**Hand-over after the visit: mobile UV-C disinfection robot**

The customer makes hospital trolleys and cabinets and sells to hospitals and clinics through dealers. They want a battery robot that drives itself into an empty room and disinfects it with 254 nm light, because cleaning crews can't keep up. They plan 300 a year, at a middle price: cost matters, but after safety.

What it has to do:

- Give at least 300 W of lamps, shining all round, from 0.7 m or lower to 1.5 m or higher.
- Run two hours with the lamps on and recharge within five.
- Charge on their existing floor dock: two upward contacts 60 mm apart, met 18 mm above the floor, 29 V and 10 A.
- Pass an 800 mm door, turn on the spot within a 700 mm circle, stay under 2.0 m high and under 75 kg.
- Cross 10 mm door sills and climb 1 in 12 ramps. It must stand on such a ramp without power, yet one person must be able to push a dead robot away.
- Drive itself at 0.6 m/s or more and stop within 0.3 m. Steered by staff, it should reach 1.2 m/s.
- Put the lamps out when someone comes in, but stay able to drive. An emergency stop must be within reach of a standing person. It must not drive down stairs.
- Show from across the room, on either side, that it is working.
- Use stock tubes that a hospital technician changes without tools. What surrounds them must last the tubes' 9,000 hours.
- With its upper part off, carry 1,000 N standing still, as other attachments are planned.

It works indoors on hospital floors and is wiped daily with disinfectant.

The customer is a sheet-metal and machining shop with a small assembly crew. There is money for a few small moulds, but none for moulds the size of the covers.

# The design

## Energy and weight first

I allow 470 W for the whole machine, so two hours take 940 Wh. A 24 V, 40 Ah lithium iron phosphate pack would hold 960 Wh, with nothing spare for ageing, so I take 45 Ah, which holds 1,080 Wh. I rate the robot at 63 kg. My tally of the pieces is nearer 69 kg, so I use 69 kg (677 N) where weight makes a case worse. On a 1 in 12 ramp that pulls downhill with 677 × 0.083 = 56 N.

## Light through three openings

A bare ring of tubes on a pole shines all round, but leaves the glass unguarded and has no place for a stop button at standing height. So the tubes stand in a tower with openings. The tubes sit 49 mm behind an opening's face. The one farthest from a rim's edge is 164 mm to the side of it, so its axis lines up with that edge at atan(164/49) = 73°, and its near side is seen up to about 78°. Two openings back to back would leave two dark sectors of about 24°. Three at 120° overlap.

Each opening has three 30 W tubes, 26 mm thick and 48 mm apart, with three 4 W tubes above them. Two of the three uprights have a slot with another 30 W tube behind it. That makes 11 × 30 + 9 × 4 = 366 W. The front upright holds screen, stop button and depth camera.

## Bays that face 254 nm

Paint and common plastics chalk under this light. The column behind the tubes is polished extruded aluminium. The spines and lamp plates are anodised aluminium. The formed ABS arches at top and bottom are nickel plated inside.

The six round rim ends are the exception. A presence radar looks out through each upper one, and metal would blind it, so they are moulded in PVDF.

## Lamps out, drive alive

Three 24 GHz radars look 37° down, one over each opening. Their closed contacts run to a lamp relay, which is fed by the stop relay. A person or a broken lead therefore puts out the lamps and leaves the drive alive. The stop button, 1,444 mm up, acts on both. Eight floor sensors and the camera guard against stairs.

## Sprung wheels between four casters

Two driven wheels on the middle line turn the robot on the spot, and four casters at the corners of a 290 mm square keep it upright. If the driven wheels were fixed rigidly, front casters on a 10 mm sill would lift them about 5 mm off the floor. So each hangs on a milled trailing arm that lets it rise 12 mm and drop 14 mm.

Geared motors would need room inboard, but only 60 mm lies between the battery and the hub, and brake and arm take 48 mm of it. I take hub motors of 5 N m rated and 14 N m peak on 170 mm tyres. At 945° a second they give 1.4 m/s. The ramp, with about 15 N of rolling drag, needs 71 N × 0.085 / 2 = 3.0 N m from each.

Spring-applied brakes of 3.2 N m hold 2 × 3.2 / 0.085 = 75 N against the ramp's 56 N. A pull knob at the rear frees both by cable, without current.

At full bump a wheel bears about 300 N, 50 mm outside its arm. That is 15 N m on the hollow 16 mm axle, about 50 MPa at its flat.

## Grip against tipping

Weight on the drive wheels gives grip, and weight on the casters keeps the tower up. Each spring pulls 4.37 N/mm × 20.5 mm = 90 N. Through levers of 88 and 68 mm, and with 35 N of the wheel's own weight, a wheel bears 151 N. Both together carry 45% of the robot.

The arm's pivot lies only 44 mm above the floor and 68 mm ahead of the axle, so a forward push F adds 44/68 × F = 0.65 F to the wheels' load. A 60 mm caster at a 10 mm edge needs a push of 1.12 times its load. I estimate 150 N in all, with 400 N then on the wheels: a friction of about 0.38. The motors need 6.4 N m for this, and about 10 N m when they climb the edge themselves, which takes a friction of about 0.53.

The casters keep 375 N. With the swivels turned the worst way they hold 375 × 0.131 = 49 N m. I cap speed changes at 3.2 N m a wheel, which pitches the robot by about 41 N m against a hold of about 55 N m while braking forward; the drag makes it 41 × 90 / 75 = 49 N m. In reverse, braking lightens the casters, which then hold only (375 − 49) × 0.131 = 43 N m, so a pair would lift. There the cap must fall to 2.4 N m on this base, which isn't in the model yet. The rated 5 N m would lift a pair of casters. Only on a sill, at a crawl, does the driver allow more, up to 11 N m.

The casters' sweep sets the base: they reach 251 mm from the axis, and a ball of 297 mm radius just clears them at its skirt.

## What 300 a year pays for

The chassis is 6 mm steel and the top plate 8 mm aluminium, both laser-cut, with four sawn profile posts between them. Brackets are laser-cut and bent, spines and tower covers are extrusions. The tower stands on a turned aluminium neck, 110 mm outside, 82 mm at its waist and 70 mm inside.

Large covers are vacuum formed ABS, whose tools suit this volume. Moulds go only to small pieces: rim ends (1,800 a year), shell lugs (2,400) and disc centres (600). The two side discs are drilled ABS domes over opal polycarbonate, lit from behind to show the robot's state.

The motors' stators and magnet rings, brakes, bearings, casters, battery, lamps, ballasts, sensors, computer and relays are bought.

## Leads that stay in the tower

The ballasts hang under the top plate, round the neck's mouth. Lamp leads drop through column and neck to them, and none leaves the tower unit. Most of its other leads run to keyed plugs on the electronics shelf. Motor leads leave through the hollow axles, with a loop for the wheel's travel. Leads to shells and front cover have slack, so these are plugged in while they still stand off.

## Building and servicing

Casters, wheel units, battery and electronics go onto the chassis. The tower is built and tested on its own stand with posts, deck and ballasts, then lowered through the shelf and screwed from below. Front shell, tray, rear shell and discs follow, and the tubes come last.

In service the top arch lifts off three magnets and bares the fan's filter. Two screws then free each upright's cover. Most tubes come out with a quarter turn, and the two slot tubes tilt out through their slots.

## Check against the brief

The wider base that I call for below isn't in the model that follows yet, nor are the higher torque caps that need it; this base and the shorter stop down a ramp hold up its release.

**Light.** Met: 366 W, with tubes from 589 to 1,689 mm, and a break of 69 mm in each opening at the middle lamp plate. A dark wedge lies ahead of the front panel, to about 0.4 m from the axis, and the light just beyond it is thin, so a room needs more than one stop.

**Running and charging.** 1,080 / 470 = 2.3 h: met with a new pack, and until 13% of its charge is lost. 40 Ah would save about 1.2 kg, but last only 960 / 470 = 2.04 h when new. Arms, shelf and scanner leave no room for a larger case, so the pack's maker must confirm that 45 Ah fits 160 × 300 × 135 mm. At 10 A it charges in 4.5 h; the taper at the end is to be tested. The contacts match the dock.

**Size and mass.** Met: 476 mm wide, 1,780 mm high, a turning circle of 596 mm, and 63 to 69 kg, to be weighed. The wider base must stay within the 700 mm circle, which leaves 52 mm all round. That lets the casters move 37 mm outward each way, and their worst lever grows from 131 to 168 mm. The limit of 75 kg leaves 6 kg for this base. Its weight, the room for its casters inside the shells and its fit on the dock are still to be worked out.

**Floors.** Holding on the ramp is met. Climbing it takes 3.0 N m a wheel, just under the 3.2 N m cap, but at 75 kg it takes (61 + 15) × 0.085 / 2 = 3.2 N m. So uphill the cap must rise to 4 N m on the wider base, and a start there is to be tested for lifted casters. The sill is to be tested on dry and wet floors; if wet tyres don't reach the friction of 0.53, they need a grippier tread. With the brakes freed I expect about 15 N to push the robot on the level, also to be tested, and 56 + 15 = 71 N up the ramp. Above about 1.1 m that push lifts a pair of casters, so the tower must be marked for pushing lower down.

**Speed and stopping.** 1.4 m/s is met. From 0.7 m/s, 75 + 15 = 90 N stop 69 kg in 0.19 m on a level, dry floor: met if the response, still to be timed, takes less than 0.11 / 0.7 = 0.16 s. Down the ramp only 75 + 15 − 56 = 34 N are left, and it would take 0.50 m. So the driver keeps to 0.6 m/s down a ramp, from which it still takes 0.37 m: missed there. At 0.5 m/s it would take 0.25 m. On the wider base the braking cap down a ramp must rise to 4.5 N m a wheel: even at the limit of 75 kg, 106 + 15 − 61 = 60 N then stop it in 0.23 m, which leaves 0.07 m for its response. With the drag, the pitch grows to 41 × 121 / 75 = 66 N m, which only the wider base holds, with (375 + 0.65 × 106) × 0.168 = 75 N m. The stop takes a friction of about 0.45 and is to be tested on a ramp.

**People and stairs.** The stop button's height is met. Radar range through PVDF and the stair sensing are to be tested.

**State lights.** Present on both sides; visibility is to be tested. The discs' many holes make them slow to wipe, so closed discs with printed dots must replace them, which aren't drawn yet. Resistance to disinfectant is to be tested.

**Lamps.** Changing tubes without tools: met. The long tubes are the usual stock kind of 30 W and this length, 26 mm thick. One of 38 mm would fit the same holders and be seen up to about 80° instead of 78°, but it isn't the usual stock, and the three openings overlap without it. The bays' 9,000 hours are to be tested. The painted deck and shells catch stray light, and plain paint would dull. They and the painted edges of the two light slots get a pigmented fluoropolymer topcoat that cures cold, as ABS won't stand baking, to be tested with the bays.

**Load of 1,000 N.** Met on level floor with the load over the middle: (677 + 1,000 − 302) / 4 = 344 N on each caster, rated 490 N. The load bends the chassis by 500 × 0.069 = 35 N m, about 70 MPa in the two 42 mm strips beside its window. Its steel yields at 235 MPa, which leaves room for the robot's own weight.

**Cost.** Not costed: parts and work must be priced at 300 a year before release, and set against the customer's middle price. The forming tools are cheaper than injection moulds, but as large as the covers, so the customer must be asked whether there is money for them.

**Weak spots.** About 34 N at the stop button lifts a pair of casters, and about 60 N sideways at 1.5 m tips the robot. That can hurt someone, so steadiness is missed: casters and tray rim must move outward under a wider base that fills the 700 mm turning circle. At 1.5 m it then still takes only 375 × 0.168 / 1.5 = 42 N to lift a pair of casters, as the sprung wheels bear the rest of the weight. With the rim at 340 mm the robot leans onto it by 7°, its weight still 0.27 m inside, and it takes 677 × 0.27 / 1.5 = 122 N to tip it. Push and tilt tests for hospital equipment of this height must show whether that is enough; if not, the tower also needs a no-pushing sign, since the test's push grows with any weight added low down. Tilted 10° to the front or back, it rocks onto the steel tray's rim, which needs a tilt test. The seven crown vents total only 352 mm², so ballast temperature must be measured.

design.py (build123d, millimetres) builds the pieces and their assembly, and ends with product, the parts list, where each made piece names the folder of its shop programs. Its other words: bodies: what moves as one, the first standing still; joins: how the copies of a body hold; joints: a tree, each at 0 in the pose drawn; holds_by: the pair that keeps a setting, or hand, or load; stops: copies that meet at the end of a range; couples: gears, screws, belts and cables; rolls: how it runs on the floor; springs: their two ends; cables: drawn only; order: each copy with the way it comes from, and how far; show: about six seconds of the product at work; along: threaded on before the wire is fixed; carries: the load of its use; yearly: how many are made in a year; spec: the ratings, loads, sizes and flows of such a product; drives: what moves each axis. Part 1 of 4:

FILE: design.py
"""Mobile UV-C disinfection robot: a ball-shaped base on two sprung hub motors, under a three-sided lamp tower. The front is -y."""

import math
from functools import cache

from build123d import *


ON = (Align.CENTER, Align.CENTER, Align.MIN)
UNDER = (Align.CENTER, Align.CENTER, Align.MAX)
CLEAR = {3: 3.4, 4: 4.5, 5: 5.5, 6: 6.6, 8: 9}  # clearance holes by thread
LEAD_IN = 0.5
BUTTON_HOLE = 22.3  # IEC 60947-5-1 panel hole
CLINCH = {4: 5.4, 5: 6.4}  # holes for self-clinching nuts by thread
TAPE = 0.1  # bond line

# ---- Skin of the base
BALL_R = 297
BALL_Z = 174
SKIRT_Z = 25
SEAM = 0.4

WALL = 3
SHOULDER_ANGLE, WAIST_R = 35, 260
SLOT_L = 360
SLOT_W = 42
WINDOW_T = 2
WINDOW_LAP = 9

SONAR_ANGLE = 32
SONAR_D = 22
SONAR_HOLE = 22.2
SONAR_L = 20
SONAR_RIM = 28
SONAR_NOTCH = (3, 5)  # its socket looks up from a notch at the back, this far off the axis and this long
SOCKET_D, SOCKET_HOLE, SOCKET_L, SOCKET_NUT = 16, 16.2, 20, 19  # GX16 charging socket
SOCKET_ANGLE = 14

LUG_ANGLES = (40, 140, 205, 335)
LUG_R = 183
LUG_W = 40
LUG_T = 3
LUG_REACH = 22

DECK_Z, DECK_TILT = 455, 10
SCOOP_DEPTH = 56
SCOOP_TOP = 112
SCOOP_FLOOR = 70
SCOOP_TOP_R = 35
SCOOP_FLOOR_R = 48

BUTTON_Y = -160
BUTTON_Z = 405
BUTTON_LEAN = 15
BACK_FLAT = 24
BACK_R = 170
BACK_BLEND = 6

FLARE_FOOT = 136
FLARE_R = 45
FLARE_ANGLE = 76
FLARE_SHIFT = 3

DECK_LIP = (10, 6, 44)  # width, thickness, and the angle to which it runs on ahead of the seam
DECK_PLAY = 0.6
COLLAR_GAP = 5  # under the bottom arch, shut by the collar seal
COLLAR_SEAL = (192, 166, 8)

DISC_X = 217
DISC_RISE = 18
DISC_R = 202
DISC_T = 2
DISC_EDGE = 1.2
DISC_EYE = 75
DISC_TOP, DISC_TOP_ANGLE = 213, 28  # over this angle to each side the rim rises with the shell's waist

DOME_R = (DISC_R**2 + (DISC_RISE - DISC_EDGE) ** 2) / (2 * (DISC_RISE - DISC_EDGE))
DOME_FOOT = math.sqrt(DOME_R**2 - (DOME_R - DISC_RISE + DISC_T) ** 2)
DOT_RINGS = 18
DOTS_A_RING = 60
DOT_OUTER = 184
DOT_GROWTH = 1.048
DOT_SIZES = (8, 7, 6, 5, 4, 3)  # six stock drills for holes that grow evenly
DOT_MARGIN = 4

DIFFUSER_T = 2
DIFFUSER_R = 196
WELL_Z = 7
WELL_R = 72
WELL_SLOPE = 50
DISC_SCREW_R = 38

CENTRE_R = 69
CENTRE_H = 9.5
CENTRE_T = 2
RIDGE_L = 112
RIDGE_R = 8
RIDGE_H = 4.5
RIDGE_UP = 11
EYE_L = 108
EYE_W = 11
EYE_DOWN = 4
EYE_MASK = (116, 36, 1)
INLET_D, INLET_HOLE, INLET = 12, 13, (-14, 28)  # an air sensor's tube behind the disc centre, and its place from the disc's axis

HOOK_W = 10
HOOK_T = 1.4
HOOK_BARB = 0.7
HOOK_L = 6
HOOK_SLIT = 1.5
HOOK_FREE = 6.5

TRAY_T, CASTER_HOLE, WHEEL_SLOT = 3, 96, (62, 162)

# ---- Frame, all
CHASSIS_Z = 70
CHASSIS_T = 6
CHASSIS_R = 262
CHASSIS_SIZE = (396, 480)
CHASSIS_WINGS = (412, 300)
CHASSIS_WINDOW = (80, 240)
WHEEL_GAP = 190
CARRIER_GAP = (82, -72, 48)  # its inner, front and rear edge

CHASSIS_TOP = CHASSIS_Z + CHASSIS_T
SHELF_Z = 220
SHELF_T = 3
SHELF_L = 410
SHELF_CORNER = 30
SHELF_LIP = (240, 26)
SHELF_POST_Y = (-118, 60)
SHELF_POST_D = 12
SHELF_POST_FLATS = (10, 6)  # across and long
SHELF_POST_GROOVE = (8, 3)  # root and width, for a wheel spring's hook
SHELF_PILOT = 9  # H7 in chassis and shelf
SHELF_THREAD = 14

TOP_Z, TOP_T, TOP_SIZE, TOP_CORNER = 380, 8, (330, 208), 22
POST, POST_PITCH, POST_THREAD, POST_HOLE = 30, (206, 180), 20, 9.5
SIDE_X = 200
SIDE_T = 2
SIDE_R = 192
SIDE_FOOT = (27, 44)
SIDE_FOOT_Y = 126
SIDE_SCREW_X = 183

SIDE_TIE = (95, 237)  # y and z of the screws into the shelf
BRACKET_T = 2
BATTERY = (160, 300, 135)
GRIP_W = 50
GRIP_LIP = 30
GRIP_WING = (36, 44)  # length and height
GRIP_FOOT = (24, 100)  # length and width
GRIP_SCREW_X = 36
GRIP_SCREW_Y = 170
PAD_GAP = 6  # on every side of the battery, so that a pack 2 larger or smaller is still gripped
PAD = (40, 24, 8)

BATTERY_PLUGS = {"plus": (60, 105), "minus": (-60, 105), "switch": (38, 105), "data": (-38, 105), "dock": (38, 65), "socket": (-38, 65)}
LIDAR_Y = -220
LIDAR_Z = 118
LIDAR_BOX = (70, 70, 42)
LIDAR_HOLES = 44
STOOL_SCREW_X = 58

TRAY_POSTS = [(0, -233), (0, 233), *((i * x, j * y) for x, y in ((74, 118), (90, 222), (199, 100)) for j in (-1, 1) for i in (-1, 1))]
CLIFF_BOX, CLIFF_SCREW, CLIFF_HOLE = (12, 20, 38), 17, 12
CLIFF_AHEAD, CLIFF_BESIDE = (266, 408), (400, 254)  # pitches of the floor sensors ahead of the casters, and of those outboard of them
SWITCH_Y, MAIN_BUTTON, MAIN_BUTTON_HOLE = 236, 20, 23  # the main switch's button lies flush in the rear window
RELEASE_X, RELEASE_HOLE, RELEASE_TRAVEL = 71, 25, 10  # so does the knob that releases the brakes
RELEASE_STEM, RELEASE_COLLAR, RELEASE_HEAD = 39, 4, 8
REAR_HOLES = [(0, MAIN_BUTTON_HOLE), (SOCKET_ANGLE, SOCKET_HOLE), (-SOCKET_ANGLE, RELEASE_HOLE)]  # in the rear window: angle and size
SWITCH_BRACKET = (84, 28, 126)  # width, foot and height
SWITCH_WING = (86, 54)  # reach and height
SWITCH_SCREW = (33, 218)
CONTACT_Y = 222
CONTACT_PITCH = 60
CONTACT_D = 22
CONTACT_H = 3
CONTACT_L = 20
CONTACT_BUSH = (10, 26, 1)  # neck, and diameter and thickness of its flange
CONTACT_CHAMFER = 1.5
WASHER_T, NUT_H, TERMINAL_T, TERMINAL_L, TERMINAL_BARREL = 1.6, 5.2, 0.8, 16, 5

BALLAST_X, BALLAST_Y = 140, 78  # they hang round the neck's mouth, in the fan's air, and the top plate spreads their heat
BOND_STUD = (88, 0)

DECK_STAY_X = 145
DECK_STAY_W = 36
DECK_STAY_Y = (-75, 20, 52)  # the flange's tip, the web and the foot's end
DECK_STAY_PITCH = 18
DECK_SCREW_Y = 40
DECK_PAD, DECK_PAD_Y = (20, 20, 8), (-62, 0)

CASTER_PITCH = (290, 290)  # as they swivel, the wheels pass 2 inside the skirt
CASTER_HOLES = 48
CASTER_D = 60
CASTER_TRAIL = 14
CASTER_PLATE_T = 3

# ---- Wheel drive, with z of the turned pieces running outward from the wheel's inner face
WHEEL_X = 140
TYRE_D = 170
TYRE_BORE = 136.5
TYRE_W = 45
BEAD_W = 8
BEAD_H = 1.5
WHEEL_W = 56

AXLE_Z = TYRE_D / 2
HUB_D = 140
HUB_BORE = 124
HUB_FLOOR = 4.5
COVER_T = 4
SPIGOT_L = 7
BOSS_D = 44
BOSS_FOOT = 48
BOSS_RELIEF = 29
HUB_PCD = 132
HUB_THREAD = 11
SPIGOT_PLAY = 0.06

BEARING_D = 17  # 6003-2RS
BEARING_OD = 35
BEARING_W = 10
INNER_BEARING_Z = 4
OUTER_BEARING_Z = 41

BEARING_SEAT = BEARING_OD - 0.02  # N7: the outer ring turns
JOURNAL_D = BEARING_D - 0.01  # g6: the inner ring stands still, and slides under its wave washer
SEAL_ROOT, SEAL_W, SEAL_Z = 120.8, 2.8, 6.2  # groove for the O-ring 120 x 2
STUB_D = 16
STUB_FLAT = 6
SEAT_D = 22
COLLAR_D = 26
COLLAR_Z = 25
STATOR_Z = 28
SEAT_END = 40
AXLE_END = 50.5
CABLE_BORE = 9
CABLE_BORE_END = 26
LEAD_PORT = 10
LEAD_PORT_Z = 19.7
PHASE_D, ENCODER_LEAD_D, LEAD_PITCH = 2, 2.5, 3.4
LEAD_BUSH_L = 5

KEY_W, KEY_L, KEY_SUNK = 6, 10, 3.5  # DIN 6885
STATOR_D = 111
STACK_Z = 19
STACK_L = 22
MAGNET_BORE = 112
ENCODER_R = 29

BRAKE_D = 71
BRAKE_L = 19
BRAKE_GAP = 1
BRAKE_PCD = 62
BRAKE_THREAD = 9
BRAKE_DISC = (54, 3, 4)  # diameter, thickness, and distance from the hub cover
LEVER_R, LEVER_Z, LEVER_W, LEVER_T = 46, -14, 8, 4  # the hand release's eye, from the axle and from the hub cover, and its section
SHEATH_LUG = 24  # from the lever to each lug for a Bowden cable's sheath
BOWDEN_D, BOWDEN_BEND = 4, 32
SQUARE, SQUARE_D, SQUARE_L = 24, 30, 8  # on the hub cover; it drives the brake's disc

CARRIER_T = 28
CARRIER_BACK = (-38, 18, 22)  # front end, rear end and height of its top, from the axle
CARRIER_TAIL = (37, 10)
CARRIER_KNEE = (-31, -46)
CARRIER_EYE_R = 13
CARRIER_X = WHEEL_X - BRAKE_GAP - BRAKE_L - CARRIER_T // 2
CLAMP_L = 48
CLAMP_GAP = 0.5
CLAMP_T = 10
CLAMP_PITCH = (14, 31)
CLAMP_THREAD = 15

PIVOT_Y, PIVOT_Z = -68, 44
PIVOT_D, PIVOT_L, PIVOT_HEAD, PIVOT_THREAD = 16, 50, (24, 11), (12, 18)  # shoulder screw ISO 7379
END_PLAY = 0.2
BUSH_OD, BUSH_L, BUSH_FLANGE = 18, 12, (24, 1)  # flanged wrapped bush ISO 3547
BUSH_PRESS = 0.04
BUSH_CHAMFER = 0.5
PIVOT_BLOCK = (42, 70, 40)
PIVOT_BORE = PIVOT_L - CARRIER_T - 2 * BUSH_FLANGE[1] - END_PLAY
BLOCK_X = CARRIER_X - (PIVOT_L - PIVOT_BORE) / 2
BLOCK_SCREWS = [(x, y) for x in (-34, -16) for y in (-14, 14)]  # from the pivot, at the block's outer face
BLOCK_DOWELS = [(-34, -28), (-34, 28)]
BLOCK_COUNTERBORE, BLOCK_SUNK = 11, 5.5
STOP_PIN_D, STOP_PIN_L, STOP_PIN_DEPTH, STOP_PIN = 8, 40, 24, (24, 10)  # and its place behind and above the pivot
STOP_HOLE = BUSH_OD  # one reamer makes both
SWING = round(2 * math.degrees(math.asin((STOP_HOLE - STOP_PIN_D) / 4 / math.hypot(*STOP_PIN))))  # the wheel rises 12 and drops 14; the foot of a 5 degree ramp takes 6

# Each carrier trails from a low pivot, so a wheel's push presses it down, and braking lightens it.
# The springs put a little under half of the weight on the drive wheels, for grip; the rest stays on the casters and keeps the tower upright.
SPRING_OD = 20
SPRING_WIRE = 2.5
SPRING_COILS = 17
SPRING_FREE = 79  # from hook to hook, with the coils just open
SPRING_Z = 132
ANCHOR_Y, ANCHOR_D, ANCHOR_ROOT, ANCHOR_THREAD, ANCHOR_DEPTH = -30, 10, 6, 10, 12

SPRING_Y = ANCHOR_Y - (ANCHOR_ROOT + SPRING_WIRE) / 2
SPRING_L = SHELF_POST_Y[1] + (SHELF_POST_GROOVE[0] + SPRING_WIRE) / 2 - SPRING_Y
STUB_L = WHEEL_X - CARRIER_X + CARRIER_T / 2

# ---- Tower: three openings FACE from the axis, three uprights UPRIGHT from it
FACE = 149
UPRIGHT = 181
TOWER_Z = 500
ARCH_TOP = 1765
HEIGHT = 1780

ARCH_R = (2 * UPRIGHT - FACE) / math.sqrt(3)
UPRIGHT_L = round(ARCH_TOP - TOWER_Z - 2 * ARCH_R)
LOW_SEAM = TOWER_Z + ARCH_R
HIGH_SEAM = LOW_SEAM + UPRIGHT_L
COVER_Z, COVER_L = LOW_SEAM + SEAM, UPRIGHT_L - SEAM
CROWN_R = 110
CROWN_EDGE = 8
CROWN_BLEND = 6
CROWN_DRAFT = 6

RIM = [(82, 123), (116, FACE), (119.3, FACE - 0.4), (119.3, FACE - 1.2), (83.5, 121)]  # from the opening's middle, from the axis
WEB = 119
WEB_T = 2
WEB_HALF = 42
RIM_T = 2.5
PORT = (150, 60)
COVER_PORT = (170, 53)
PORT_D = 3.3
PORT_BOSS = 8
ARCH_FOOT_T = 3
ARCH_EAR_R = 6

LIP = 169
LIP_EDGE = 61
SLIDE_PLAY = 1.3  # a side; room for the scatter of two extrusions of this width, and for their coats
COVER_PIN_D, COVER_PIN_L, COVER_PIN_OUT = 4, 16, 5
COVER_TILT = 1.5  # so far its top swings out before it is lifted off its pins
COVER_WALL = 3

PANEL_W, PANEL_T = 127, 3
PANEL_GAP = 0.5
FOAM_TAPE = 1
PANEL_GROWTH = 1  # room at each end for warm acrylic
RECESS = PANEL_T + FOAM_TAPE
DIAL_Z = 1550
DIAL_FIELD = (112, 146)
RING_OD = 93
RING_ID = 81
STOP_Z = 1444
STOP_D = 42
STOP_TRAVEL = 4
STOP_COLLAR = 30
CAMERA_Z, CAMERA_BOX, CAMERA_SCREW, CAMERA_EAR_T = 1150, (56, 32, 44), 23, 3.5  # it looks through the front panel
CAMERA_PITCH, CAMERA_BARREL, CAMERA_HOLE, CAMERA_GLASS, CAMERA_GAP = 28, 16, 17, 10, 0.3  # emitter and lens, and their air gap to the panel

LIGHT_SLOT_Z = 1131
LIGHT_SLOT_L = 886
LIGHT_SLOT_W = 72
SLOT_CHAMFER = 2
SLOT_LAMP = 152

DISPLAY_HOLE = 64
LAMP_D = 26  # T8
LONG_LAMP = 895
SHORT_LAMP, SHORT_LAMP_D = 136, 16  # T5, inside a quartz sleeve
SLEEVE_D, SLEEVE_T, SLEEVE_CAP_T = 38, 1, 5
LAMP_PLAY = 1.5
LAMP_OUT = 100
LAMP_PITCH = 48

PIN_D, PIN_L, G13, G5 = 2.4, 7, 12.7, 4.75  # pins of the caps, and their pitches to IEC 60061
HOLDER_D = 32
HOLDER_H = 20
TALL_HOLDER_H = 44
PEG_D = 3
PEG_OUT = 10
HOLDER_SCREW, HOLDER_FLOOR = (-8, -8), 5.2  # where a holder is screwed from the lamp's side

PAN_T = 3
BAND_OUT = 123
BAND_H = 40
BAND_W = 124
BAND_SIDE_W = 138
SKIRT_OUT = 120.5
SKIRT_H = 36
HEAD_SKIRT_H = 20  # it ends under the radars

FOOT_Z = 566
LAMP_Z = FOOT_Z + PAN_T + HOLDER_H
BAND_Z = LAMP_Z + LONG_LAMP + LAMP_PLAY + HOLDER_H
HEAD_Z = BAND_Z + PAN_T + TALL_HOLDER_H + SHORT_LAMP + LAMP_PLAY + HOLDER_H
ARM_W = 78
ARM_SCREW_PITCH = 58
FOOT_SCREW_Z = (640, 700)
HEAD_SCREW_Z = 1625
BAND_SCREW_Z = 1531

COLUMN_FACE = 76
COLUMN_CORNER = 92
COLUMN_T = 2
COLUMN_PORT = 85
COLUMN_PORT_D = 4.2
COLUMN_THREAD = 18
LOOM_HOLE = 20  # its grommet passes a loom's plug
LOOM_ASIDE = 18

COLUMN_L = HEAD_Z - FOOT_Z - PAN_T
FLANGE_FACE, FLANGE_CORNER, FLANGE_T = 66, 98, 8
NECK_D = 110
NECK_BORE = 70
NECK_PCD = 94
NECK_WAIST_D, NECK_WAIST_Z = 82, (32, 100)
PILOT_D, PILOT_PLAY, PILOT_L = 76, 0.3, (7, 10)  # below and above
DOWEL_D, DOWEL_L, DOWEL_HOLE, DOWEL_DEPTH, DOWEL_ANGLE = 6, 20, 6.2, 16, 30
NECK_THREAD = 20
NECK_COLLAR = 138
NECK_COLLAR_T = 12
NECK_COLLAR_PCD = 126

NECK_L, NECK_COLLAR_Z = FOOT_Z - FLANGE_T - TOP_Z - TOP_T, TOWER_Z + WALL - TOP_Z - TOP_T
FAN = 80
FAN_H = 25
GUARD_T = 1.6
FAN_HOLES = 71.5
FILTER_H, FILTER_FOOT = 10, 2
MAGNET_OUT, MAGNET_D, MAGNET_H = 104, 13, 4.5
CROWN_STAY_W = 24

RADAR_TILT = 37  # below level, square to the rim arch
RADAR_KNEE = (112, 20)  # of its bracket, from the axis and over the head pan
RADAR_BRACKET = (56, 22, 30)  # width, foot and sloping leg
RADAR_SEAT = 18  # along that leg
RADAR_FOOT_PITCH = 40
VENT_Y, VENT_D, VENT_PITCH, VENTS = 62, 8, 14, 7  # in the crown, over the ioniser
LAMP_SHELF_W = 36
LAMP_SHELF_LEG = 28
LAMP_SHELF_PITCH = 18

# A slot lamp goes in through its slot: its upper end first, tilted, and then its lower pins swing in over the slot's end.
SLOT_LAMP_TILT = 3.3
SLOT_LAMP_Z = LIGHT_SLOT_Z - LIGHT_SLOT_L / 2 + PIN_L + 2
SLOT_HOLDER_Z = [SLOT_LAMP_Z - HOLDER_H, SLOT_LAMP_Z + LONG_LAMP + LAMP_PLAY + HOLDER_H]
LAMP_SHELF_Z = [z + way * (LAMP_SHELF_LEG - 8) for z, way in zip(SLOT_HOLDER_Z, (-1, 1))]
PAN_FACES = [(FOOT_Z + PAN_T, 1), (BAND_Z, -1), (BAND_Z + PAN_T, 1), (HEAD_Z, -1)]  # the four levels of holders, and the way that each looks
LOOM_Z = [z + way * LOOM_ASIDE for z, way in PAN_FACES]
SPINE_LEAD_Z = [730, 1575]

# ---- Boards and cased units, all
BOARD_T = 1.6
CONTROL_BOARD = (150, 110)
CONTROL_HOLES = (140, 100)
CONTROL_LIFT = 10

LED_OD = 376
LED_ID = 110
LED_T = 1
LED_FLAT = 145
LED_HOLES = [(way * x, y) for x, y in ((48, 48), (48, -48), (150, 68), (102, -79)) for way in (-1, 1)]
LED_NOTCH = 14  # for the key of the shells' screws
LED_LIFT = 8
LED_PLUG_R = 101
LED_LEAD_R, LED_LEAD_HOLE = 128, 16

CONTROL_PLUGS = {  # name: x, y on the control board
    **{name: (15 * k - 52.5, -44) for k, name in enumerate(("computer", "sonar 2", "air", "cliff 1", "cliff 2", "ion sensor", "sonar 1", "supply"))},
    **{name: (15 * k - 52.5, 44) for k, name in enumerate(("sonar 3", "fan", "ioniser", "cliff 3", "cliff 4", "button", "sonar 4", "sonar 5"))},
    "sonar 6": (-62, -18), "light 2": (-62, 18), "drive enable": (62, -18), "light 1": (62, 0), "lamp enable": (62, 18)}
EAR = 7
EAR_T = 2
PLUG_H = 8
PLUG_PITCH = 2.5

UNITS = {  # name: length, width, height, screw, plugs on top
    "Computer": (140, 100, 45, 4, [(x, 30) for x in range(-56, 57, 16)]),
    "Motor driver": (130, 97, 31, 4, [(-50, -30), (-30, -30), (0, -30), (30, -30), (50, -30), (-15, 30), (15, 30), (45, 30), (15, -30), (-15, -30)]),
    "Converter": (56, 44, 25, 4, [(-18, 0), (0, 0), (18, 0)]),
    "Speaker": (44, 26, 16, 3, [(15, 0)]),
    "Safety relay": (90, 44, 50, 4, [(x, 0) for x in range(-35, 36, 14)]),
    "Distribution block": (130, 40, 28, 4, [(x, 0) for x in range(-56, 57, 14)]),
    "Contactor": (50, 44, 50, 4, [(-16, 8), (16, 8), (0, -12)]),
    "Fuse": (54, 24, 22, 4, [(-18, 0), (18, 0)]),
    "Lamp fuses": (80, 36, 26, 4, [(13 * k - 32.5, 0) for k in range(6)]),
    "Main switch": (48, 44, 26, 4, [(-14, 0), (14, 0)]),
    "Brake release": (24, 18, 24, 4, []),
    "Air sensor": (70, 30, 21, 3, [(0, 0)]),
    "Ion sensor": (70, 30, 30, 3, [(0, 0)]),
    "Ioniser": (40, 22, 20, 3, [(0, 0)]),
    "Radar": (30, 24, 9, 3, []),
    **dict.fromkeys(("Ballast", "Small ballast"), (146, 36, 40, 4, [(x, 0) for x in range(-60, 61, 20)])),
}
ON_SHELF = [("Computer", 0, -140, 0), ("Motor driver", 0, 135, 0), ("Converter", 140, -150, 0), ("Safety relay", 162, -58, 90), ("Safety relay", 162, 58, 90),
            ("Distribution block", -162, 0, 90), ("Contactor", 140, 150, 0), ("Contactor", -135, 133, 0), ("Contactor", -125, 180, 0)]
ON_CHASSIS = [("Fuse", 125, 192, 0)]
ON_BRACKET = [("Main switch", 0, BALL_Z - CHASSIS_TOP, 0), ("Brake release", RELEASE_X, BALL_Z - CHASSIS_TOP, 90)]
ON_SIDES = [[(name, 0, -INLET[1], 0)] for name in ("Ion sensor", "Air sensor")]  # seen from inside
UNDER_TOP = [("Ballast", 0, -BALLAST_Y, 0), ("Ballast", -BALLAST_X, 0, 90), ("Ballast", BALLAST_X, 0, 90), ("Small ballast", 0, BALLAST_Y, 0), ("Lamp fuses", -BOND_STUD[0], 0, 90)]  # seen from below
ON_HEAD = [("Ioniser", 0, VENT_Y, 0), ("Speaker", -61, -35, 120)]
ON_RADAR_BRACKET = [("Radar", 0, 0, 0)]
MOTOR_HOLE_X, HEAD_LEAD_HOLE = 86, (0, -58)

# ---- Places
SIDES = [Rot(0, 0, 0), Rot(0, 0, 180)]  # left and right, or front and rear
UPRIGHTS = [Rot(0, 0, -90 + 120 * k) for k in range(3)]  # x runs outward; the first is the front
OPENINGS = [Rot(0, 0, 90 + 120 * k) for k in range(3)]  # x runs outward; the first is the rear
OUTWARD = Plane.YZ.location  # z along +x, y up
FLIP = Rot(180, 0, 0)
DECK = Rot(DECK_TILT, 0, 0)
BUTTON = Location((0, BUTTON_Y, BUTTON_Z - DECK_Z), (90 - BUTTON_LEAN, 0, 0))
LAMPS = [face * Pos(LAMP_OUT, k * LAMP_PITCH) for face in OPENINGS for k in (-1, 0, 1)]
PIVOTS = [Pos(0, PIVOT_Y, PIVOT_Z) * side * Pos(BLOCK_X, 0) for side in SIDES]  # x runs outward
SHELF_POSTS = [Pos(way * CARRIER_X, y) for way in (1, -1) for y in SHELF_POST_Y]
RADAR_FACE = Pos(RADAR_KNEE[0], 0, RADAR_KNEE[1]) * Rot(0, RADAR_TILT, 0) * Pos(BRACKET_T / 2, 0, RADAR_SEAT) * OUTWARD
RADAR_FEET = [Pos(LAMP_OUT, way * RADAR_FOOT_PITCH / 2) for way in (-1, 1)]


def grid(pitch_x, pitch_y):
    return [(i * pitch_x / 2, j * pitch_y / 2) for j in (-1, 1) for i in (-1, 1)]


def ring(radius, count, start=0):
    return [polar(radius, start + 360 * k / count) for k in range(count)]


def polar(radius, angle):
    return radius * math.cos(math.radians(angle)), radius * math.sin(math.radians(angle))


def unit_screws(units):
    """Places of the two screws of each cased unit, on the face that it stands on."""
    return [Pos(x, y) * Rot(0, 0, turn) * Pos(way * (UNITS[name][0] / 2 + EAR), 0) for name, x, y, turn in units for way in (-1, 1)]


def section(points, plane=Plane.XZ):
    with BuildSketch(plane) as sketch:
        with BuildLine():
            Polyline(*points, close=True)
        make_face()
    return sketch.sketch


def strip(middle, thick, plane=Plane.XZ):
    """Section of a bent strip along its middle line, with an inside radius of one thickness."""
    points = [Vector(*p) for p in middle]
    ways = [(b - a).normalized() for a, b in zip(points, points[1:])]
    normals = [Vector(-w.Y, w.X) for w in ways]
    mitres = [normals[0], *((a + b) / (1 + a.dot(b)) for a, b in zip(normals, normals[1:])), normals[-1]]
    left, right = ([p + m * (side * thick / 2) for p, m in zip(points, mitres)] for side in (1, -1))
    with BuildSketch(plane) as sketch:
        with BuildLine():
            Polyline(*left, *right[::-1], close=True)
        make_face()
        for k in range(1, len(points) - 1):
            inner, outer = (left[k], right[k]) if ways[k - 1].cross(ways[k]).Z > 0 else (right[k], left[k])
            fillet(sketch.vertices().sort_by_distance(inner)[0], thick)
            fillet(sketch.vertices().sort_by_distance(outer)[0], 2 * thick)
    return sketch.sketch


def hexagon(face, corner, radius=0):
    """The tower's plan: three sides toward the openings and three toward the uprights."""
    with BuildSketch() as sketch:
        RegularPolygon(face, 3, major_radius=False, rotation=-90)
        RegularPolygon(corner, 3, major_radius=False, rotation=90, mode=Mode.INTERSECT)
        if radius:
            fillet(sketch.vertices(), radius)
    return sketch.sketch


def screw_port(bore, reach):
    """An extruded port about the origin, open over 60 degrees toward +x."""
    with BuildSketch() as sketch:
        Circle(bore / 2)
        Rectangle(reach, bore / 2, align=(Align.MIN, Align.CENTER))
    return sketch.sketch


def cliff_places():
    """Four floor sensors ahead of the casters, then four outboard of them; y runs toward the other one of the same caster."""
    return [*(Pos(x, y) * Rot(0, 0, math.copysign(90, -x)) for x, y in grid(*CLIFF_AHEAD)), *(Pos(x, y) * Rot(0, 0, 180 * (y < 0)) for x, y in grid(*CLIFF_BESIDE))]


def cliff_screws():
    return [place * Pos(0, way * CLIFF_SCREW) for place in cliff_places() for way in (-1, 1)]


def on_blocks(points):
    """Where these points of the two pivot blocks lie in plan."""
    return [Pos(0, 0, -PIVOT_Z) * pivot * Pos(*point) for pivot in PIVOTS for point in points]


def deck_screws():
    return [Pos(i * DECK_STAY_X + j * DECK_STAY_PITCH / 2, DECK_SCREW_Y) for i in (-1, 1) for j in (-1, 1)]


def both_sides(half):
    return [*half, *((a, -b) for a, b in half[::-1])]


# ================================================================ Covers of the base


def vase_radius(z):
    """Outside radius of the base at z above the ball's centre."""
    x, y = polar(BALL_R + WAIST_R, SHOULDER_ANGLE)
    return math.sqrt(BALL_R**2 - z * z) if z < polar(BALL_R, SHOULDER_ANGLE)[1] else x - math.sqrt(WAIST_R**2 - (z - y) ** 2)


@cache
def vase(inset):
    """The base's whole form about the ball's centre: a sphere that runs out into a waist."""
    with BuildPart() as part:
        with BuildSketch(Plane.XZ):
            with BuildLine():
                ball = CenterArc((0, 0), BALL_R - inset, -40, 40 + SHOULDER_ANGLE)
                waist = JernArc(ball @ 1, ball % 1, WAIST_R + inset, -SHOULDER_ANGLE - 8)
                Polyline(waist @ 1, (0, (waist @ 1).Y), (0, (ball @ 0).Y), ball @ 0)
            make_face()
        revolve(axis=Axis.Z)
    return part.part


def scoop_section(lift):
    """The scoop across the deck, lift above the deck's underside."""
    shift = lift * math.tan(math.atan2(SCOOP_DEPTH, SCOOP_TOP - SCOOP_FLOOR) / 2)
    run_out = (SCOOP_TOP_R + lift) * math.tan(math.atan2(SCOOP_DEPTH, SCOOP_TOP - SCOOP_FLOOR) / 2)
    top, floor = SCOOP_TOP - shift, SCOOP_FLOOR - shift
    with BuildSketch() as sketch:
        with BuildLine():
            half = [(floor, lift - SCOOP_DEPTH), (top, lift), (top + 2 * run_out, lift), (top + 2 * run_out, 40)]
            Polyline(*half, *((-x, z) for x, z in half[::-1]), close=True)
        make_face()
        fillet([v for v in sketch.vertices() if abs(abs(v.X) - top) < 0.01], SCOOP_TOP_R + lift)
        fillet([v for v in sketch.vertices() if abs(abs(v.X) - floor) < 0.01], SCOOP_FLOOR_R - lift)
    return sketch.sketch


def shell_half(way):
    """Half of the base's wall, toward -y or +y, up to the deck and between the discs."""
    with BuildPart() as part:
        add(vase(0))
        add(vase(WALL), mode=Mode.SUBTRACT)
        with Locations((0, way * (BALL_R + SEAM / 2), SKIRT_Z + SEAM / 2 - BALL_Z)):
            Box(2 * DISC_X - SEAM, 2 * BALL_R, 2 * BALL_R, align=ON, mode=Mode.INTERSECT)
        split(bisect_by=Plane(Pos(0, 0, DECK_Z - BALL_Z) * DECK), keep=Keep.BOTTOM)
        with BuildSketch(Plane.XZ):
            SlotOverall(SLOT_L, SLOT_W)
        extrude(amount=BALL_R + 1, both=True, mode=Mode.SUBTRACT)
    return part.part


def make_front_shell():
    with BuildPart() as part:
        add(shell_half(-1))
        with BuildSketch(Plane(Pos(0, 0, DECK_Z - BALL_Z) * DECK * Rot(90, 0, 0))):
            add(scoop_section(0))
        extrude(amount=BALL_R, mode=Mode.SUBTRACT)
    return part.part


def make_rear_shell():
    return shell_half(1)


def make_shell_lug():
    """An ear for the side plate on a pad that is bonded into the shell; z is the disc's axis, from the side plate.
    It is screwed on first and the shell is bonded to it in place, so that the frame is the jig."""
    centre = -SIDE_X - SIDE_T
    with BuildPart() as part:
        with Locations((0, 0, centre)):
            Sphere(BALL_R - WALL - TAPE, rotation=(0, 0, 180))
        with BuildSketch(Plane((LUG_R + 25, 0, -LUG_REACH))):
            Rectangle(70, LUG_W)
        extrude(amount=LUG_T + LUG_REACH, taper=1, mode=Mode.INTERSECT)
        fillet(part.faces().sort_by(Axis.Z)[-1].edges().filter_by(GeomType.CIRCLE), 2 * LUG_T)
        add(lug_room(), mode=Mode.SUBTRACT)
        with Locations((LUG_R, 0, LUG_T)):
            Hole(CLEAR[4] / 2, LUG_T)
    return part.part


def lug_room():
    with BuildPart() as part:
        with Locations((0, 0, -SIDE_X - SIDE_T)):
            Sphere(BALL_R - WALL - LUG_T, rotation=(0, 0, 180))
        split(bisect_by=Plane.XY, keep=Keep.BOTTOM)
        fillet(part.faces().sort_by(Axis.Z)[-1].edges(), LUG_T)
    return part.part


def make_front_window():
    """Smoked, and clear to the scanner's infrared; about the ball's centre, facing +z."""
    with BuildPart() as part:
        Sphere(BALL_R - WALL - TAPE, rotation=(90, 0, 0))
        Sphere(BALL_R - WALL - TAPE - WINDOW_T, rotation=(90, 0, 0), mode=Mode.SUBTRACT)
        with BuildSketch():
            Rectangle(SLOT_L + 2 * WINDOW_LAP, SLOT_W + 2 * WINDOW_LAP)
        extrude(amount=BALL_R, mode=Mode.INTERSECT)
        split(bisect_by=Plane.XY.offset(math.sqrt((BALL_R - WALL) ** 2 - (SLOT_L / 2 + WINDOW_LAP - 3) ** 2)))
        with Locations(*(Rot(0, way * SONAR_ANGLE, 0) * Pos(0, 0, BALL_R) for way in (-1, 1))):
            Hole(SONAR_HOLE / 2, 20)
    return part.part


def make_rear_window():
    with BuildPart() as part:
        add(make_front_window())
        for angle, size in REAR_HOLES:
            with Locations(Rot(0, angle, 0) * Pos(0, 0, BALL_R)):
                Hole(size / 2, 20)
    return part.part


@cache
def deck_form(inset):
    """All that lies under the deck's skin, with the neck cover's flare and the scoop."""
    top = WALL - inset
    with BuildPart() as scoop:
        with BuildSketch(Plane(DECK * Rot(90, 0, 0))):
            add(scoop_section(top))
        extrude(amount=BALL_R)
        with BuildSketch(Plane(BUTTON * Rot(-90, 0, 0))):
            with BuildLine():
                flat = Line((-BACK_FLAT, inset), (BACK_FLAT, inset))
                right = JernArc(flat @ 1, (1, 0), BACK_R - inset, 50)
                left = JernArc(flat @ 0, (-1, 0), BACK_R - inset, -50)
                Polyline(right @ 1, ((right @ 1).X, -200), ((left @ 1).X, -200), left @ 1)
            make_face()
        extrude(amount=150, both=True, mode=Mode.INTERSECT)
        fillet([edge for edge in scoop.edges() if all((DECK.inverse() * edge @ k).Z < top + 0.01 and (edge @ k).Y > -BALL_R + 60 for k in (0, 1))], BACK_BLEND + inset)
    with BuildPart() as part:
        with BuildSketch(Plane(DECK * Pos(0, FLARE_SHIFT) * Plane.YZ.location)):
            with BuildLine():
                flare = JernArc((FLARE_FOOT, top), (-1, 0), FLARE_R + inset, -FLARE_ANGLE)
                cone = Line(flare @ 1, flare @ 1 + (flare % 1) * (45 - inset))
                Polyline(cone @ 1, (0, (cone @ 1).Y), (0, -170 - inset), (340 + inset, -170 - inset), (340 + inset, top), flare @ 0)
            make_face()
        revolve(axis=Axis((DECK * Pos(0, FLARE_SHIFT)).position, Plane(DECK).z_dir))
        add(scoop.part, mode=Mode.SUBTRACT)
    return part.part


def deck_drop(x):
    """How far the shell's rim lies below the deck's plane, x from the middle of the scoop."""
    slope = math.atan2(SCOOP_DEPTH, SCOOP_TOP - SCOOP_FLOOR)
    floor, top = SCOOP_FLOOR - SCOOP_FLOOR_R * math.tan(slope / 2), SCOOP_TOP + SCOOP_TOP_R * math.tan(slope / 2)
    x = min(max(abs(x), floor), top)
    if x < floor + SCOOP_FLOOR_R * math.sin(slope):
        return SCOOP_DEPTH - SCOOP_FLOOR_R + math.sqrt(SCOOP_FLOOR_R**2 - (x - floor) ** 2)
    if x > top - SCOOP_TOP_R * math.sin(slope):
        return SCOOP_TOP_R - math.sqrt(SCOOP_TOP_R**2 - (top - x) ** 2)
    return (SCOOP_TOP - x) * math.tan(slope)


def deck_edge(angle, inset=0, depth=0):
    """The point of the deck's plane over the shell's outer rim, at that angle from +x; or over a point inset from the shell's outside, depth under the rim."""
    reach = WAIST_R
    for _ in range(30):
        x, y = polar(reach, angle)
        spot = (DECK * Pos(x, y, -depth - deck_drop(x) * (y < 0))).position
        reach += 0.6 * (vase_radius(spot.Z + DECK_Z - BALL_Z) - inset - math.hypot(spot.X, spot.Y))
    return polar(reach, angle)


@cache
def deck_outline():
    angles = [-90, -79, -72, -66, -59, -52, 0, 45, 90]
    with BuildSketch() as sketch:
        with BuildLine():
            for a, b in zip(angles, angles[1:]):
                ThreePointArc(deck_edge(a), deck_edge((a + b) / 2), deck_edge(b))
            mirror(about=Plane.YZ)
        make_face()
    return sketch.sketch


def make_deck():
    """The dark top of the base, in one piece with the neck cover. It floats round the neck: the shells centre it by its lip and
    clock it by the scoop, and the collar seal presses it onto their rim."""
    with BuildPart() as part:
        add(deck_form(0))
        add(deck_form(WALL), mode=Mode.SUBTRACT)
        with BuildSketch(Plane(DECK)):
            add(deck_outline())
        extrude(amount=85, both=True, mode=Mode.INTERSECT)
        split(bisect_by=Plane.XY.offset(TOWER_Z - COLLAR_GAP - DECK_Z), keep=Keep.BOTTOM)
        with Locations(BUTTON):
            Cylinder(BUTTON_HOLE / 2, 4 * WALL, mode=Mode.SUBTRACT)
    return part.part


def make_deck_lip():
    """Laps inside both shells. It is bonded under the deck while that lies in its routing jaws; z = 0 is the deck's underside."""
    width, thick, ahead = DECK_LIP

    def edge(angle, inset):
        return min((deck_edge(angle, WALL + DECK_PLAY + inset, depth) for depth in (0, thick)), key=lambda point: math.hypot(*point))

    angles = [-ahead, 0, 45, 90]
    with BuildPart() as part:
        with BuildSketch():
            with BuildLine():
                for inset in (0, width):
                    for a, b in zip(angles, angles[1:]):
                        ThreePointArc(edge(a, inset), edge((a + b) / 2, inset), edge(b, inset))
                SagittaArc(edge(-ahead, 0), edge(-ahead, width), 0.4 * width)
                mirror(about=Plane.YZ)
            make_face()
        extrude(amount=thick, dir=(0, 0, -1))
    return part.part


def make_deck_pad():
    """Foam, drawn free; four of them bear the deck until the shells take it."""
    with BuildPart() as part:
        Box(*DECK_PAD, align=ON)
    return part.part


def make_collar_seal():
    """Foam, drawn free; it sticks under the bottom arch, and the deck's collar sinks 3 into it."""
    return tube(*COLLAR_SEAL)


def dome_height(radius, inset=0):
    return DISC_RISE - DOME_R + math.sqrt((DOME_R - inset) ** 2 - radius**2)


def dome(inset, floor):
    """All that lies under the diffuser's face or back: a cap on the disc's sphere, with a well down to floor."""
    foot, bottom = WELL_R + (WELL_Z - floor) * math.tan(math.radians(WELL_SLOPE / 2)), -10 - inset
    rim = foot + (dome_height(foot + 6, inset) - floor) / math.tan(math.radians(WELL_SLOPE))
    reach = DISC_R + 20
    with BuildPart() as part:
        with BuildSketch(Plane.XZ):
            with BuildLine():
                cap = RadiusArc((rim, dome_height(rim, inset)), (reach, dome_height(reach, inset)), DOME_R - inset)
                Polyline(cap @ 1, (reach, bottom), (0, bottom), (0, floor), (foot, floor), cap @ 0)
            make_face()
        revolve(axis=Axis.Z)
    return part.part


def dots():
    """The disc's holes as ring, radius, angle and size: crossing spirals that grow outward and end above the flat."""
    rings = [(k, round(DOT_OUTER / DOT_GROWTH**k, 1), DOT_SIZES[k * len(DOT_SIZES) // DOT_RINGS]) for k in range(DOT_RINGS)]
    every = [(k, radius, 360 * (i + k % 2 / 2) / DOTS_A_RING, size) for k, radius, size in rings for i in range(DOTS_A_RING)]
    return [dot for dot in every if polar(*dot[1:3])[1] - dot[3] / 2 > SKIRT_Z - BALL_Z + DOT_MARGIN]


def disc_outline(radius):
    with BuildSketch() as sketch:
        Circle(radius)
        split(bisect_by=Plane.XZ.offset(BALL_Z - SKIRT_Z - SEAM / 2), keep=Keep.BOTTOM)
    return sketch.sketch


def disc_rim():
    """The disc's outline, which shuts the shells' opening all round."""
    with BuildSketch() as sketch:
        add(disc_outline(DISC_R))
        with BuildLine():
            top = ThreePointArc(polar(DISC_R, 90 - DISC_TOP_ANGLE), (0, DISC_TOP), polar(DISC_R, 90 + DISC_TOP_ANGLE))
            Line(top @ 1, top @ 0)
        make_face()
    return sketch.sketch

def make_disc():
    """A pierced dome inside a flat rim."""
    with BuildPart() as cap:
        with Locations((0, 0, DISC_RISE - DOME_R)):
            Sphere(DOME_R, rotation=(90, 0, 0))
        extrude(disc_outline(DOME_FOOT), amount=2 * DISC_RISE, mode=Mode.INTERSECT)
        Hole(DISC_EYE)
    rims = []
    for _, radius, angle, size in dots():
        lean = math.asin(radius / DOME_R)
        place = Rot(0, 0, angle) * Pos(radius, 0, dome_height(radius) - size**2 / (8 * DOME_R)) * Rot(0, math.degrees(lean), 0)
        rims.append(Wire([Edge.make_ellipse(size / 2 / math.cos(lean), size / 2, Plane(place))]))
    with BuildPart() as part:
        with BuildSketch():
            add(disc_rim())
            Circle(DOME_FOOT, mode=Mode.SUBTRACT)
        extrude(amount=DISC_T)
        add(Solid.extrude(cap.faces().filter_by(GeomType.SPHERE)[0].make_holes(rims), (0, 0, -DISC_T)), clean=False)
    return part.part


def hook_slots():
    with BuildSketch() as sketch:
        with PolarLocations(CENTRE_R - 2 + 0.15, 3, 90):
            RectangleRounded(4, HOOK_W + 4, 1.6)
    return sketch.sketch


def make_diffuser():
    """Opal backing of the disc; the wall of its well is the light ring."""
    with BuildPart() as part:
        with BuildSketch(Plane.XY.offset(round(dome_height(DIFFUSER_R, DISC_T + TAPE) - DISC_EDGE, 1))):
            add(disc_outline(DIFFUSER_R))
        extrude(amount=DISC_RISE)
        add(dome(DISC_T + TAPE, WELL_Z), mode=Mode.INTERSECT)
        add(dome(DISC_T + TAPE + DIFFUSER_T, WELL_Z - DIFFUSER_T), mode=Mode.SUBTRACT)
        with Locations(*ring(DISC_SCREW_R, 3, 30)):
            Hole(CLEAR[4] / 2)
        with Locations((0, -EYE_DOWN)):
            Hole(SONAR_HOLE / 2)
        with Locations(INLET):
            Hole(INLET_HOLE / 2)
        extrude(hook_slots(), amount=WELL_Z + 1, mode=Mode.SUBTRACT)
    return part.part


def centre_form(inset):
    """The disc centre's dish with its level ridge, from the floor of the well."""
    with BuildPart() as part:
        Cone(CENTRE_R - inset, CENTRE_R - inset - 0.2, CENTRE_H - inset, align=ON)
        fillet(part.edges().sort_by(Axis.Z)[-1], 3.6 - inset)
        with BuildSketch(Plane((0, RIDGE_UP, CENTRE_H + RIDGE_H - RIDGE_R))):
            SlotOverall(RIDGE_L - 2 * inset, 2 * (RIDGE_R - inset))
            split(bisect_by=Plane.XZ, keep=Keep.BOTTOM)
        revolve(axis=Axis((0, RIDGE_UP, CENTRE_H + RIDGE_H - RIDGE_R), (1, 0, 0)), revolution_arc=180)
        if not inset:
            fillet(part.faces().filter_by(Plane.XY).sort_by(Axis.Z)[-1].inner_wires()[0].edges(), 1.2)
    return part.part


def centre_hooks():
    """A flat lead-in, and a back at 45 degrees that lets go under a pull of about 60 N in all."""
    with BuildPart() as part:
        root = 0.1 - DIFFUSER_T
        tip = root - HOOK_BARB
        hook = [(CENTRE_R - HOOK_T, 0), (CENTRE_R, 0), (CENTRE_R, root), (CENTRE_R + HOOK_BARB, tip), (CENTRE_R + HOOK_BARB, tip - 0.3), (CENTRE_R - 0.5, -HOOK_L), (CENTRE_R - HOOK_T + 0.1, -HOOK_L)]
        for angle in (90, 210, 330):
            revolve(section(hook, Plane.XZ.rotated((0, 0, angle - 4))), Axis.Z, 8)
    return part.part


def centre_slits():
    """They free the hooks from the wall and thin it behind them, so that they bend over their whole length."""
    with BuildPart() as part:
        with PolarLocations(CENTRE_R - 1.5, 3, 90), GridLocations(0, HOOK_W + HOOK_SLIT, 1, 2):
            Box(5, HOOK_SLIT, HOOK_FREE, align=ON)
        back = [(CENTRE_R - 4, 0), (CENTRE_R - HOOK_T, 0), (CENTRE_R - HOOK_T - 0.15, HOOK_FREE - 0.6), (CENTRE_R - HOOK_T - 0.75, HOOK_FREE), (CENTRE_R - 4, HOOK_FREE)]
        for angle in (90, 210, 330):
            revolve(section(back, Plane.XZ.rotated((0, 0, angle - 5))), Axis.Z, 10)
    return part.part


def make_disc_centre():
    """Snaps into the diffuser over its screws; the side sensor listens, and an air sensor breathes, through the slot under the ridge."""
    with BuildPart() as part:
        add(centre_form(0))
        add(centre_form(CENTRE_T), mode=Mode.SUBTRACT)
        add(centre_slits(), mode=Mode.SUBTRACT)
        add(centre_hooks())
        with BuildSketch(Plane((0, -EYE_DOWN, 0))):
            SlotOverall(EYE_L, EYE_W)
        extrude(amount=CENTRE_H + 1, mode=Mode.SUBTRACT)
    return part.part


def make_slot_mask():
    """Black foam on the diffuser, so that the disc centre's slot stays dark."""
    with BuildPart() as part:
        with BuildSketch():
            RectangleRounded(*EYE_MASK[:2], 6)
            Circle(SONAR_RIM / 2 + 0.5, mode=Mode.SUBTRACT)
        extrude(amount=EYE_MASK[2])
    return part.part


def make_bottom_tray():
    """Steel, on spacers near its rim: if the robot leans 10 degrees to the front or back, the rim meets the floor and catches it."""
    side = DISC_X + dome_height(BALL_Z - SKIRT_Z)
    corner = math.sqrt(DISC_R**2 - (BALL_Z - SKIRT_Z) ** 2)
    with BuildPart() as part:
        with BuildSketch():
            with BuildLine():
                for way in (-1, 1):
                    ThreePointArc((way * DISC_X, -corner), (way * side, 0), (way * DISC_X, corner))
                    ThreePointArc((-DISC_X, way * corner), (0, way * vase_radius(SKIRT_Z - BALL_Z)), (DISC_X, way * corner))
            make_face()
            with Locations(*grid(*CASTER_PITCH)):
                Circle(CASTER_HOLE / 2, mode=Mode.SUBTRACT)
            with GridLocations(2 * WHEEL_X + WHEEL_W, 0, 2, 1):
                RectangleRounded(*WHEEL_SLOT, 8, mode=Mode.SUBTRACT)
            with Locations(*TRAY_POSTS):
                Circle(CLEAR[4] / 2, mode=Mode.SUBTRACT)
            with Locations((-CONTACT_PITCH / 2, CONTACT_Y), (CONTACT_PITCH / 2, CONTACT_Y)):
                Circle(CONTACT_BUSH[0] / 2 + 0.2, mode=Mode.SUBTRACT)
            with Locations(*cliff_places()):
                Circle(CLIFF_HOLE / 2, mode=Mode.SUBTRACT)
        extrude(amount=TRAY_T)
    return part.part


def make_charging_contact():
    with BuildPart() as part:
        Cylinder(CONTACT_D / 2, CONTACT_H, align=UNDER)
        chamfer(part.edges().sort_by(Axis.Z)[0], CONTACT_CHAMFER)
        Cylinder(3, CONTACT_L, align=ON)
        chamfer(part.edges().sort_by(Axis.Z)[-1], 0.8)
    return part.part


# ================================================================ Frame


def make_chassis_plate():
    inner, front, rear = CARRIER_GAP
    with BuildPart() as part:
        with BuildSketch() as sketch:
            Circle(CHASSIS_R)
            Rectangle(*CHASSIS_SIZE, mode=Mode.INTERSECT)
            Rectangle(*CHASSIS_WINGS)
            with GridLocations(2 * (WHEEL_X - 4) + 100, 0, 2, 1):
                Rectangle(100, WHEEL_GAP, mode=Mode.SUBTRACT)
            with Locations((0, (front + rear) / 2)), GridLocations(2 * inner + 100, 0, 2, 1):
                Rectangle(100, rear - front, mode=Mode.SUBTRACT)
            fillet(sketch.vertices(), 3)
            RectangleRounded(*CHASSIS_WINDOW, 20, mode=Mode.SUBTRACT)
            for size, places in (
                (POST_HOLE, grid(*POST_PITCH)),
                (SHELF_PILOT, SHELF_POSTS),
                (DOWEL_HOLE, on_blocks(BLOCK_DOWELS)),
                (6, [*on_blocks(BLOCK_SCREWS), *((x + u, y + v) for x, y in grid(*CASTER_PITCH) for u, v in grid(CASTER_HOLES, CASTER_HOLES))]),
                (5, [*grid(2 * GRIP_SCREW_X, 2 * GRIP_SCREW_Y), *grid(2 * SIDE_SCREW_X, 2 * SIDE_FOOT_Y), *((way * x, y) for x, y in ((STOOL_SCREW_X, LIDAR_Y), SWITCH_SCREW) for way in (-1, 1))]),
                (4, [*TRAY_POSTS, *unit_screws(ON_CHASSIS)]),
                (3, cliff_screws()),
            ):
                with Locations(*places):
                    Circle(size / 2, mode=Mode.SUBTRACT)
        extrude(amount=CHASSIS_T)
    return part.part


def post_section():
    """Slotted aluminium profile 30 x 30, slot 8."""
    with BuildSketch() as sketch:
        RectangleRounded(POST, POST, 2)
        with PolarLocations(0, 4):
            Polygon(*both_sides([(16, 4.1), (12.8, 4.1), (12.8, 8.2), (9.8, 8.2), (6.2, 4.6)]), align=None, mode=Mode.SUBTRACT)
        Circle(3.4, mode=Mode.SUBTRACT)
    return sketch.sketch


def make_frame_post():
    length = TOP_Z - CHASSIS_TOP
    with BuildPart() as part:
        extrude(post_section(), amount=length)
        with Locations(FLIP, Pos(0, 0, length)):
            Hole(4, POST_THREAD)
    return part.part


def make_top_plate():
    """Takes the neck's pilot and dowel; the ballasts hang under it."""
    with BuildPart() as part:
        with BuildSketch() as sketch:
            Rectangle(*TOP_SIZE)
            chamfer(sketch.vertices(), TOP_CORNER)
            fillet(sketch.vertices(), 10)
            for size, places in (
                (PILOT_D + PILOT_PLAY, [(0, 0)]),
                (CLEAR[8], [*grid(*POST_PITCH), *ring(NECK_PCD / 2, 6)]),
                (DOWEL_HOLE, [polar(NECK_PCD / 2, DOWEL_ANGLE)]),
                (4, [BOND_STUD, *((FLIP * screw).position for screw in unit_screws(UNDER_TOP)), *deck_screws()]),
            ):
                with Locations(*places):
                    Circle(size / 2, mode=Mode.SUBTRACT)
        extrude(amount=TOP_T)
    return part.part


def make_deck_stay():
    """Is screwed to the top plate; its sloping flange has a foam pad ahead of the deck's centre of mass and one behind it."""
    tip, web, heel = DECK_STAY_Y
    rise = DECK_Z - TOP_Z - TOP_T - (BRACKET_T / 2 + PAD_GAP) / math.cos(math.radians(DECK_TILT))
    slope = math.tan(math.radians(DECK_TILT))
    middle = [(heel, BRACKET_T / 2), (web, BRACKET_T / 2), (web, rise + slope * web), (tip, rise + slope * tip)]
    with BuildPart() as part:
        extrude(strip(middle, BRACKET_T, Plane.YZ), amount=DECK_STAY_W / 2, both=True)
        with Locations((0, DECK_SCREW_Y, BRACKET_T)), GridLocations(DECK_STAY_PITCH, 0, 2, 1):
            Hole(CLEAR[4] / 2, BRACKET_T)
    return part.part


def make_side_plate():
    """Braces the frame and carries shells, disc, LED board and an air sensor; about the disc's axis, with z outward."""
    foot = CHASSIS_TOP - BALL_Z
    with BuildPart() as part:
        with BuildSketch():
            Circle(SIDE_R)
            with Locations((0, foot + 2 * SIDE_T)):
                Rectangle(2 * SIDE_R, 2 * SIDE_R, align=(Align.CENTER, Align.MIN), mode=Mode.INTERSECT)
            with Locations((0, 125)):
                RectangleRounded(170, 70, 30, mode=Mode.SUBTRACT)
            with GridLocations(2 * 135, 0, 2, 1):
                RectangleRounded(60, 100, 25, mode=Mode.SUBTRACT)
            for size, places in (
                (CLINCH[4], [polar(LUG_R, angle) for angle in LUG_ANGLES]),
                (CLEAR[4], [(way * SIDE_TIE[0], SIDE_TIE[1] - BALL_Z) for way in (-1, 1)]),
                (7.1, ring(DISC_SCREW_R, 3, 30)),
                (4.2, LED_HOLES),
                (INLET_HOLE, [INLET]),
                (3, [(FLIP * screw).position for screw in unit_screws(ON_SIDES[0])]),
            ):
                with Locations(*places):
                    Circle(size / 2, mode=Mode.SUBTRACT)
        extrude(amount=SIDE_T)
        for way in (-1, 1):
            middle = [(foot + 3 * SIDE_T, SIDE_T / 2), (foot + SIDE_T / 2, SIDE_T / 2), (foot + SIDE_T / 2, SIDE_T - SIDE_FOOT[0])]
            extrude(strip(middle, SIDE_T, Plane.YZ.offset(way * SIDE_FOOT_Y)), amount=SIDE_FOOT[1] / 2, both=True)
            with Locations(Location((way * SIDE_FOOT_Y, foot, SIDE_SCREW_X - SIDE_X), (90, 0, 0))):
                Hole(CLEAR[5] / 2, SIDE_T)
    return part.part


def make_shelf():
    """Carries the electronics on four posts of its own, and guides the frame's posts as the tower is lowered."""
    flat = SIDE_X - 2 * SHELF_T
    with BuildPart() as part:
        with BuildSketch() as sketch:
            Rectangle(2 * flat, SHELF_L)
            chamfer(sketch.vertices(), SHELF_CORNER)
            fillet(sketch.vertices(), 10)
            with Locations(*grid(*POST_PITCH)):
                RectangleRounded(POST + 1, POST + 1, 2, mode=Mode.SUBTRACT)
            for size, places in ((SHELF_PILOT, SHELF_POSTS), (CLINCH[4], unit_screws(ON_SHELF)), (4.2, grid(*CONTROL_HOLES)), (LOOM_HOLE, [(-MOTOR_HOLE_X, 0), (MOTOR_HOLE_X, 0)])):
                with Locations(*places):
                    Circle(size / 2, mode=Mode.SUBTRACT)
        extrude(amount=SHELF_T)
        for side in SIDES:
            middle = [(flat - SHELF_T, SHELF_T / 2), (SIDE_X - SHELF_T / 2, SHELF_T / 2), (SIDE_X - SHELF_T / 2, SHELF_LIP[1])]
            extrude(strip(middle, SHELF_T, Plane(side * Plane.XZ.location)), amount=SHELF_LIP[0] / 2, both=True)
            with Locations(*(side * Pos(SIDE_X, way * SIDE_TIE[0], SIDE_TIE[1] - SHELF_Z) * OUTWARD for way in (-1, 1))):
                Hole(CLINCH[4] / 2, SHELF_T)
    return part.part


def shelf_post_profile():
    """Radius and z, with a pilot at each end."""
    pilot, body, length = (SHELF_PILOT - 0.05) / 2, SHELF_POST_D / 2, SHELF_Z - CHASSIS_TOP
    foot, tip = 1 - CHASSIS_T, length + SHELF_T - 0.5
    return [(pilot - LEAD_IN, foot), (pilot, foot + LEAD_IN), (pilot, 0), (body, 0), (body, length), (pilot, length), (pilot, tip - LEAD_IN), (pilot - LEAD_IN, tip)]


def make_shelf_post():
    """Its flats hold it while its screws are turned; on the rear two, a wheel spring hangs in the groove."""
    corners, (root, width), (flats, flat_l) = shelf_post_profile(), SHELF_POST_GROOVE, SHELF_POST_FLATS
    foot, top, tip = corners[0][1], corners[4][1], corners[-1][1]
    with BuildPart() as part:
        revolve(section([(0, foot), *corners, (0, tip)]), Axis.Z)
        add(tube(SHELF_POST_D + 1, root, width, SPRING_Z - CHASSIS_TOP - width / 2), mode=Mode.SUBTRACT)
        with Locations((0, 0, top)), GridLocations(flats + SHELF_POST_D, 0, 2, 1):
            Box(SHELF_POST_D, SHELF_POST_D, flat_l, align=UNDER, mode=Mode.SUBTRACT)
        with Locations(Pos(0, 0, foot) * FLIP, Pos(0, 0, tip)):
            Hole(2.5, SHELF_THREAD)
    return part.part


def make_battery_grip():
    """Holds one end of the battery on four foam pads; y is the height over the chassis, and z runs toward the battery.
    With the switch bracket off, the battery slides out to the back with its rear grip."""
    t, side, top = BRACKET_T, BATTERY[0] / 2 + PAD_GAP, BATTERY[2] + PAD_GAP
    with BuildPart() as part:
        with BuildSketch() as sketch:
            with Locations((0, 2 * t)):
                Rectangle(2 * (side - t), GRIP_WING[1] - 2 * t, align=(Align.CENTER, Align.MIN))
                Rectangle(GRIP_W, top - 3 * t, align=(Align.CENTER, Align.MIN))
            fillet([v for v in sketch.vertices() if abs(v.X) < GRIP_W and v.Y < top / 2], 4)
        extrude(amount=t)
        extrude(strip([(3 * t, t / 2), (t / 2, t / 2), (t / 2, -GRIP_FOOT[0])], t, Plane.YZ), amount=GRIP_FOOT[1] / 2, both=True)
        extrude(strip([(top - 2 * t, t / 2), (top + t / 2, t / 2), (top + t / 2, GRIP_LIP)], t, Plane.YZ), amount=GRIP_W / 2, both=True)
        for way in (-1, 1):
            wing = [(way * (side - 2 * t), t / 2), (way * (side + t / 2), t / 2), (way * (side + t / 2), GRIP_WING[0])]
            extrude(strip(wing, t, Plane.XZ.offset(-2 * t)), amount=GRIP_WING[1] - 2 * t, dir=(0, 1, 0))
            with Locations(Location((way * GRIP_SCREW_X, 0, BATTERY[1] / 2 + PAD_GAP + t - GRIP_SCREW_Y), (90, 0, 0))):
                Hole(CLEAR[5] / 2, t)
    return part.part


def make_battery_pad():
    """Foam, drawn free; the grip squeezes it by a quarter."""
    with BuildPart() as part:
        Box(*PAD, align=ON)
    return part.part
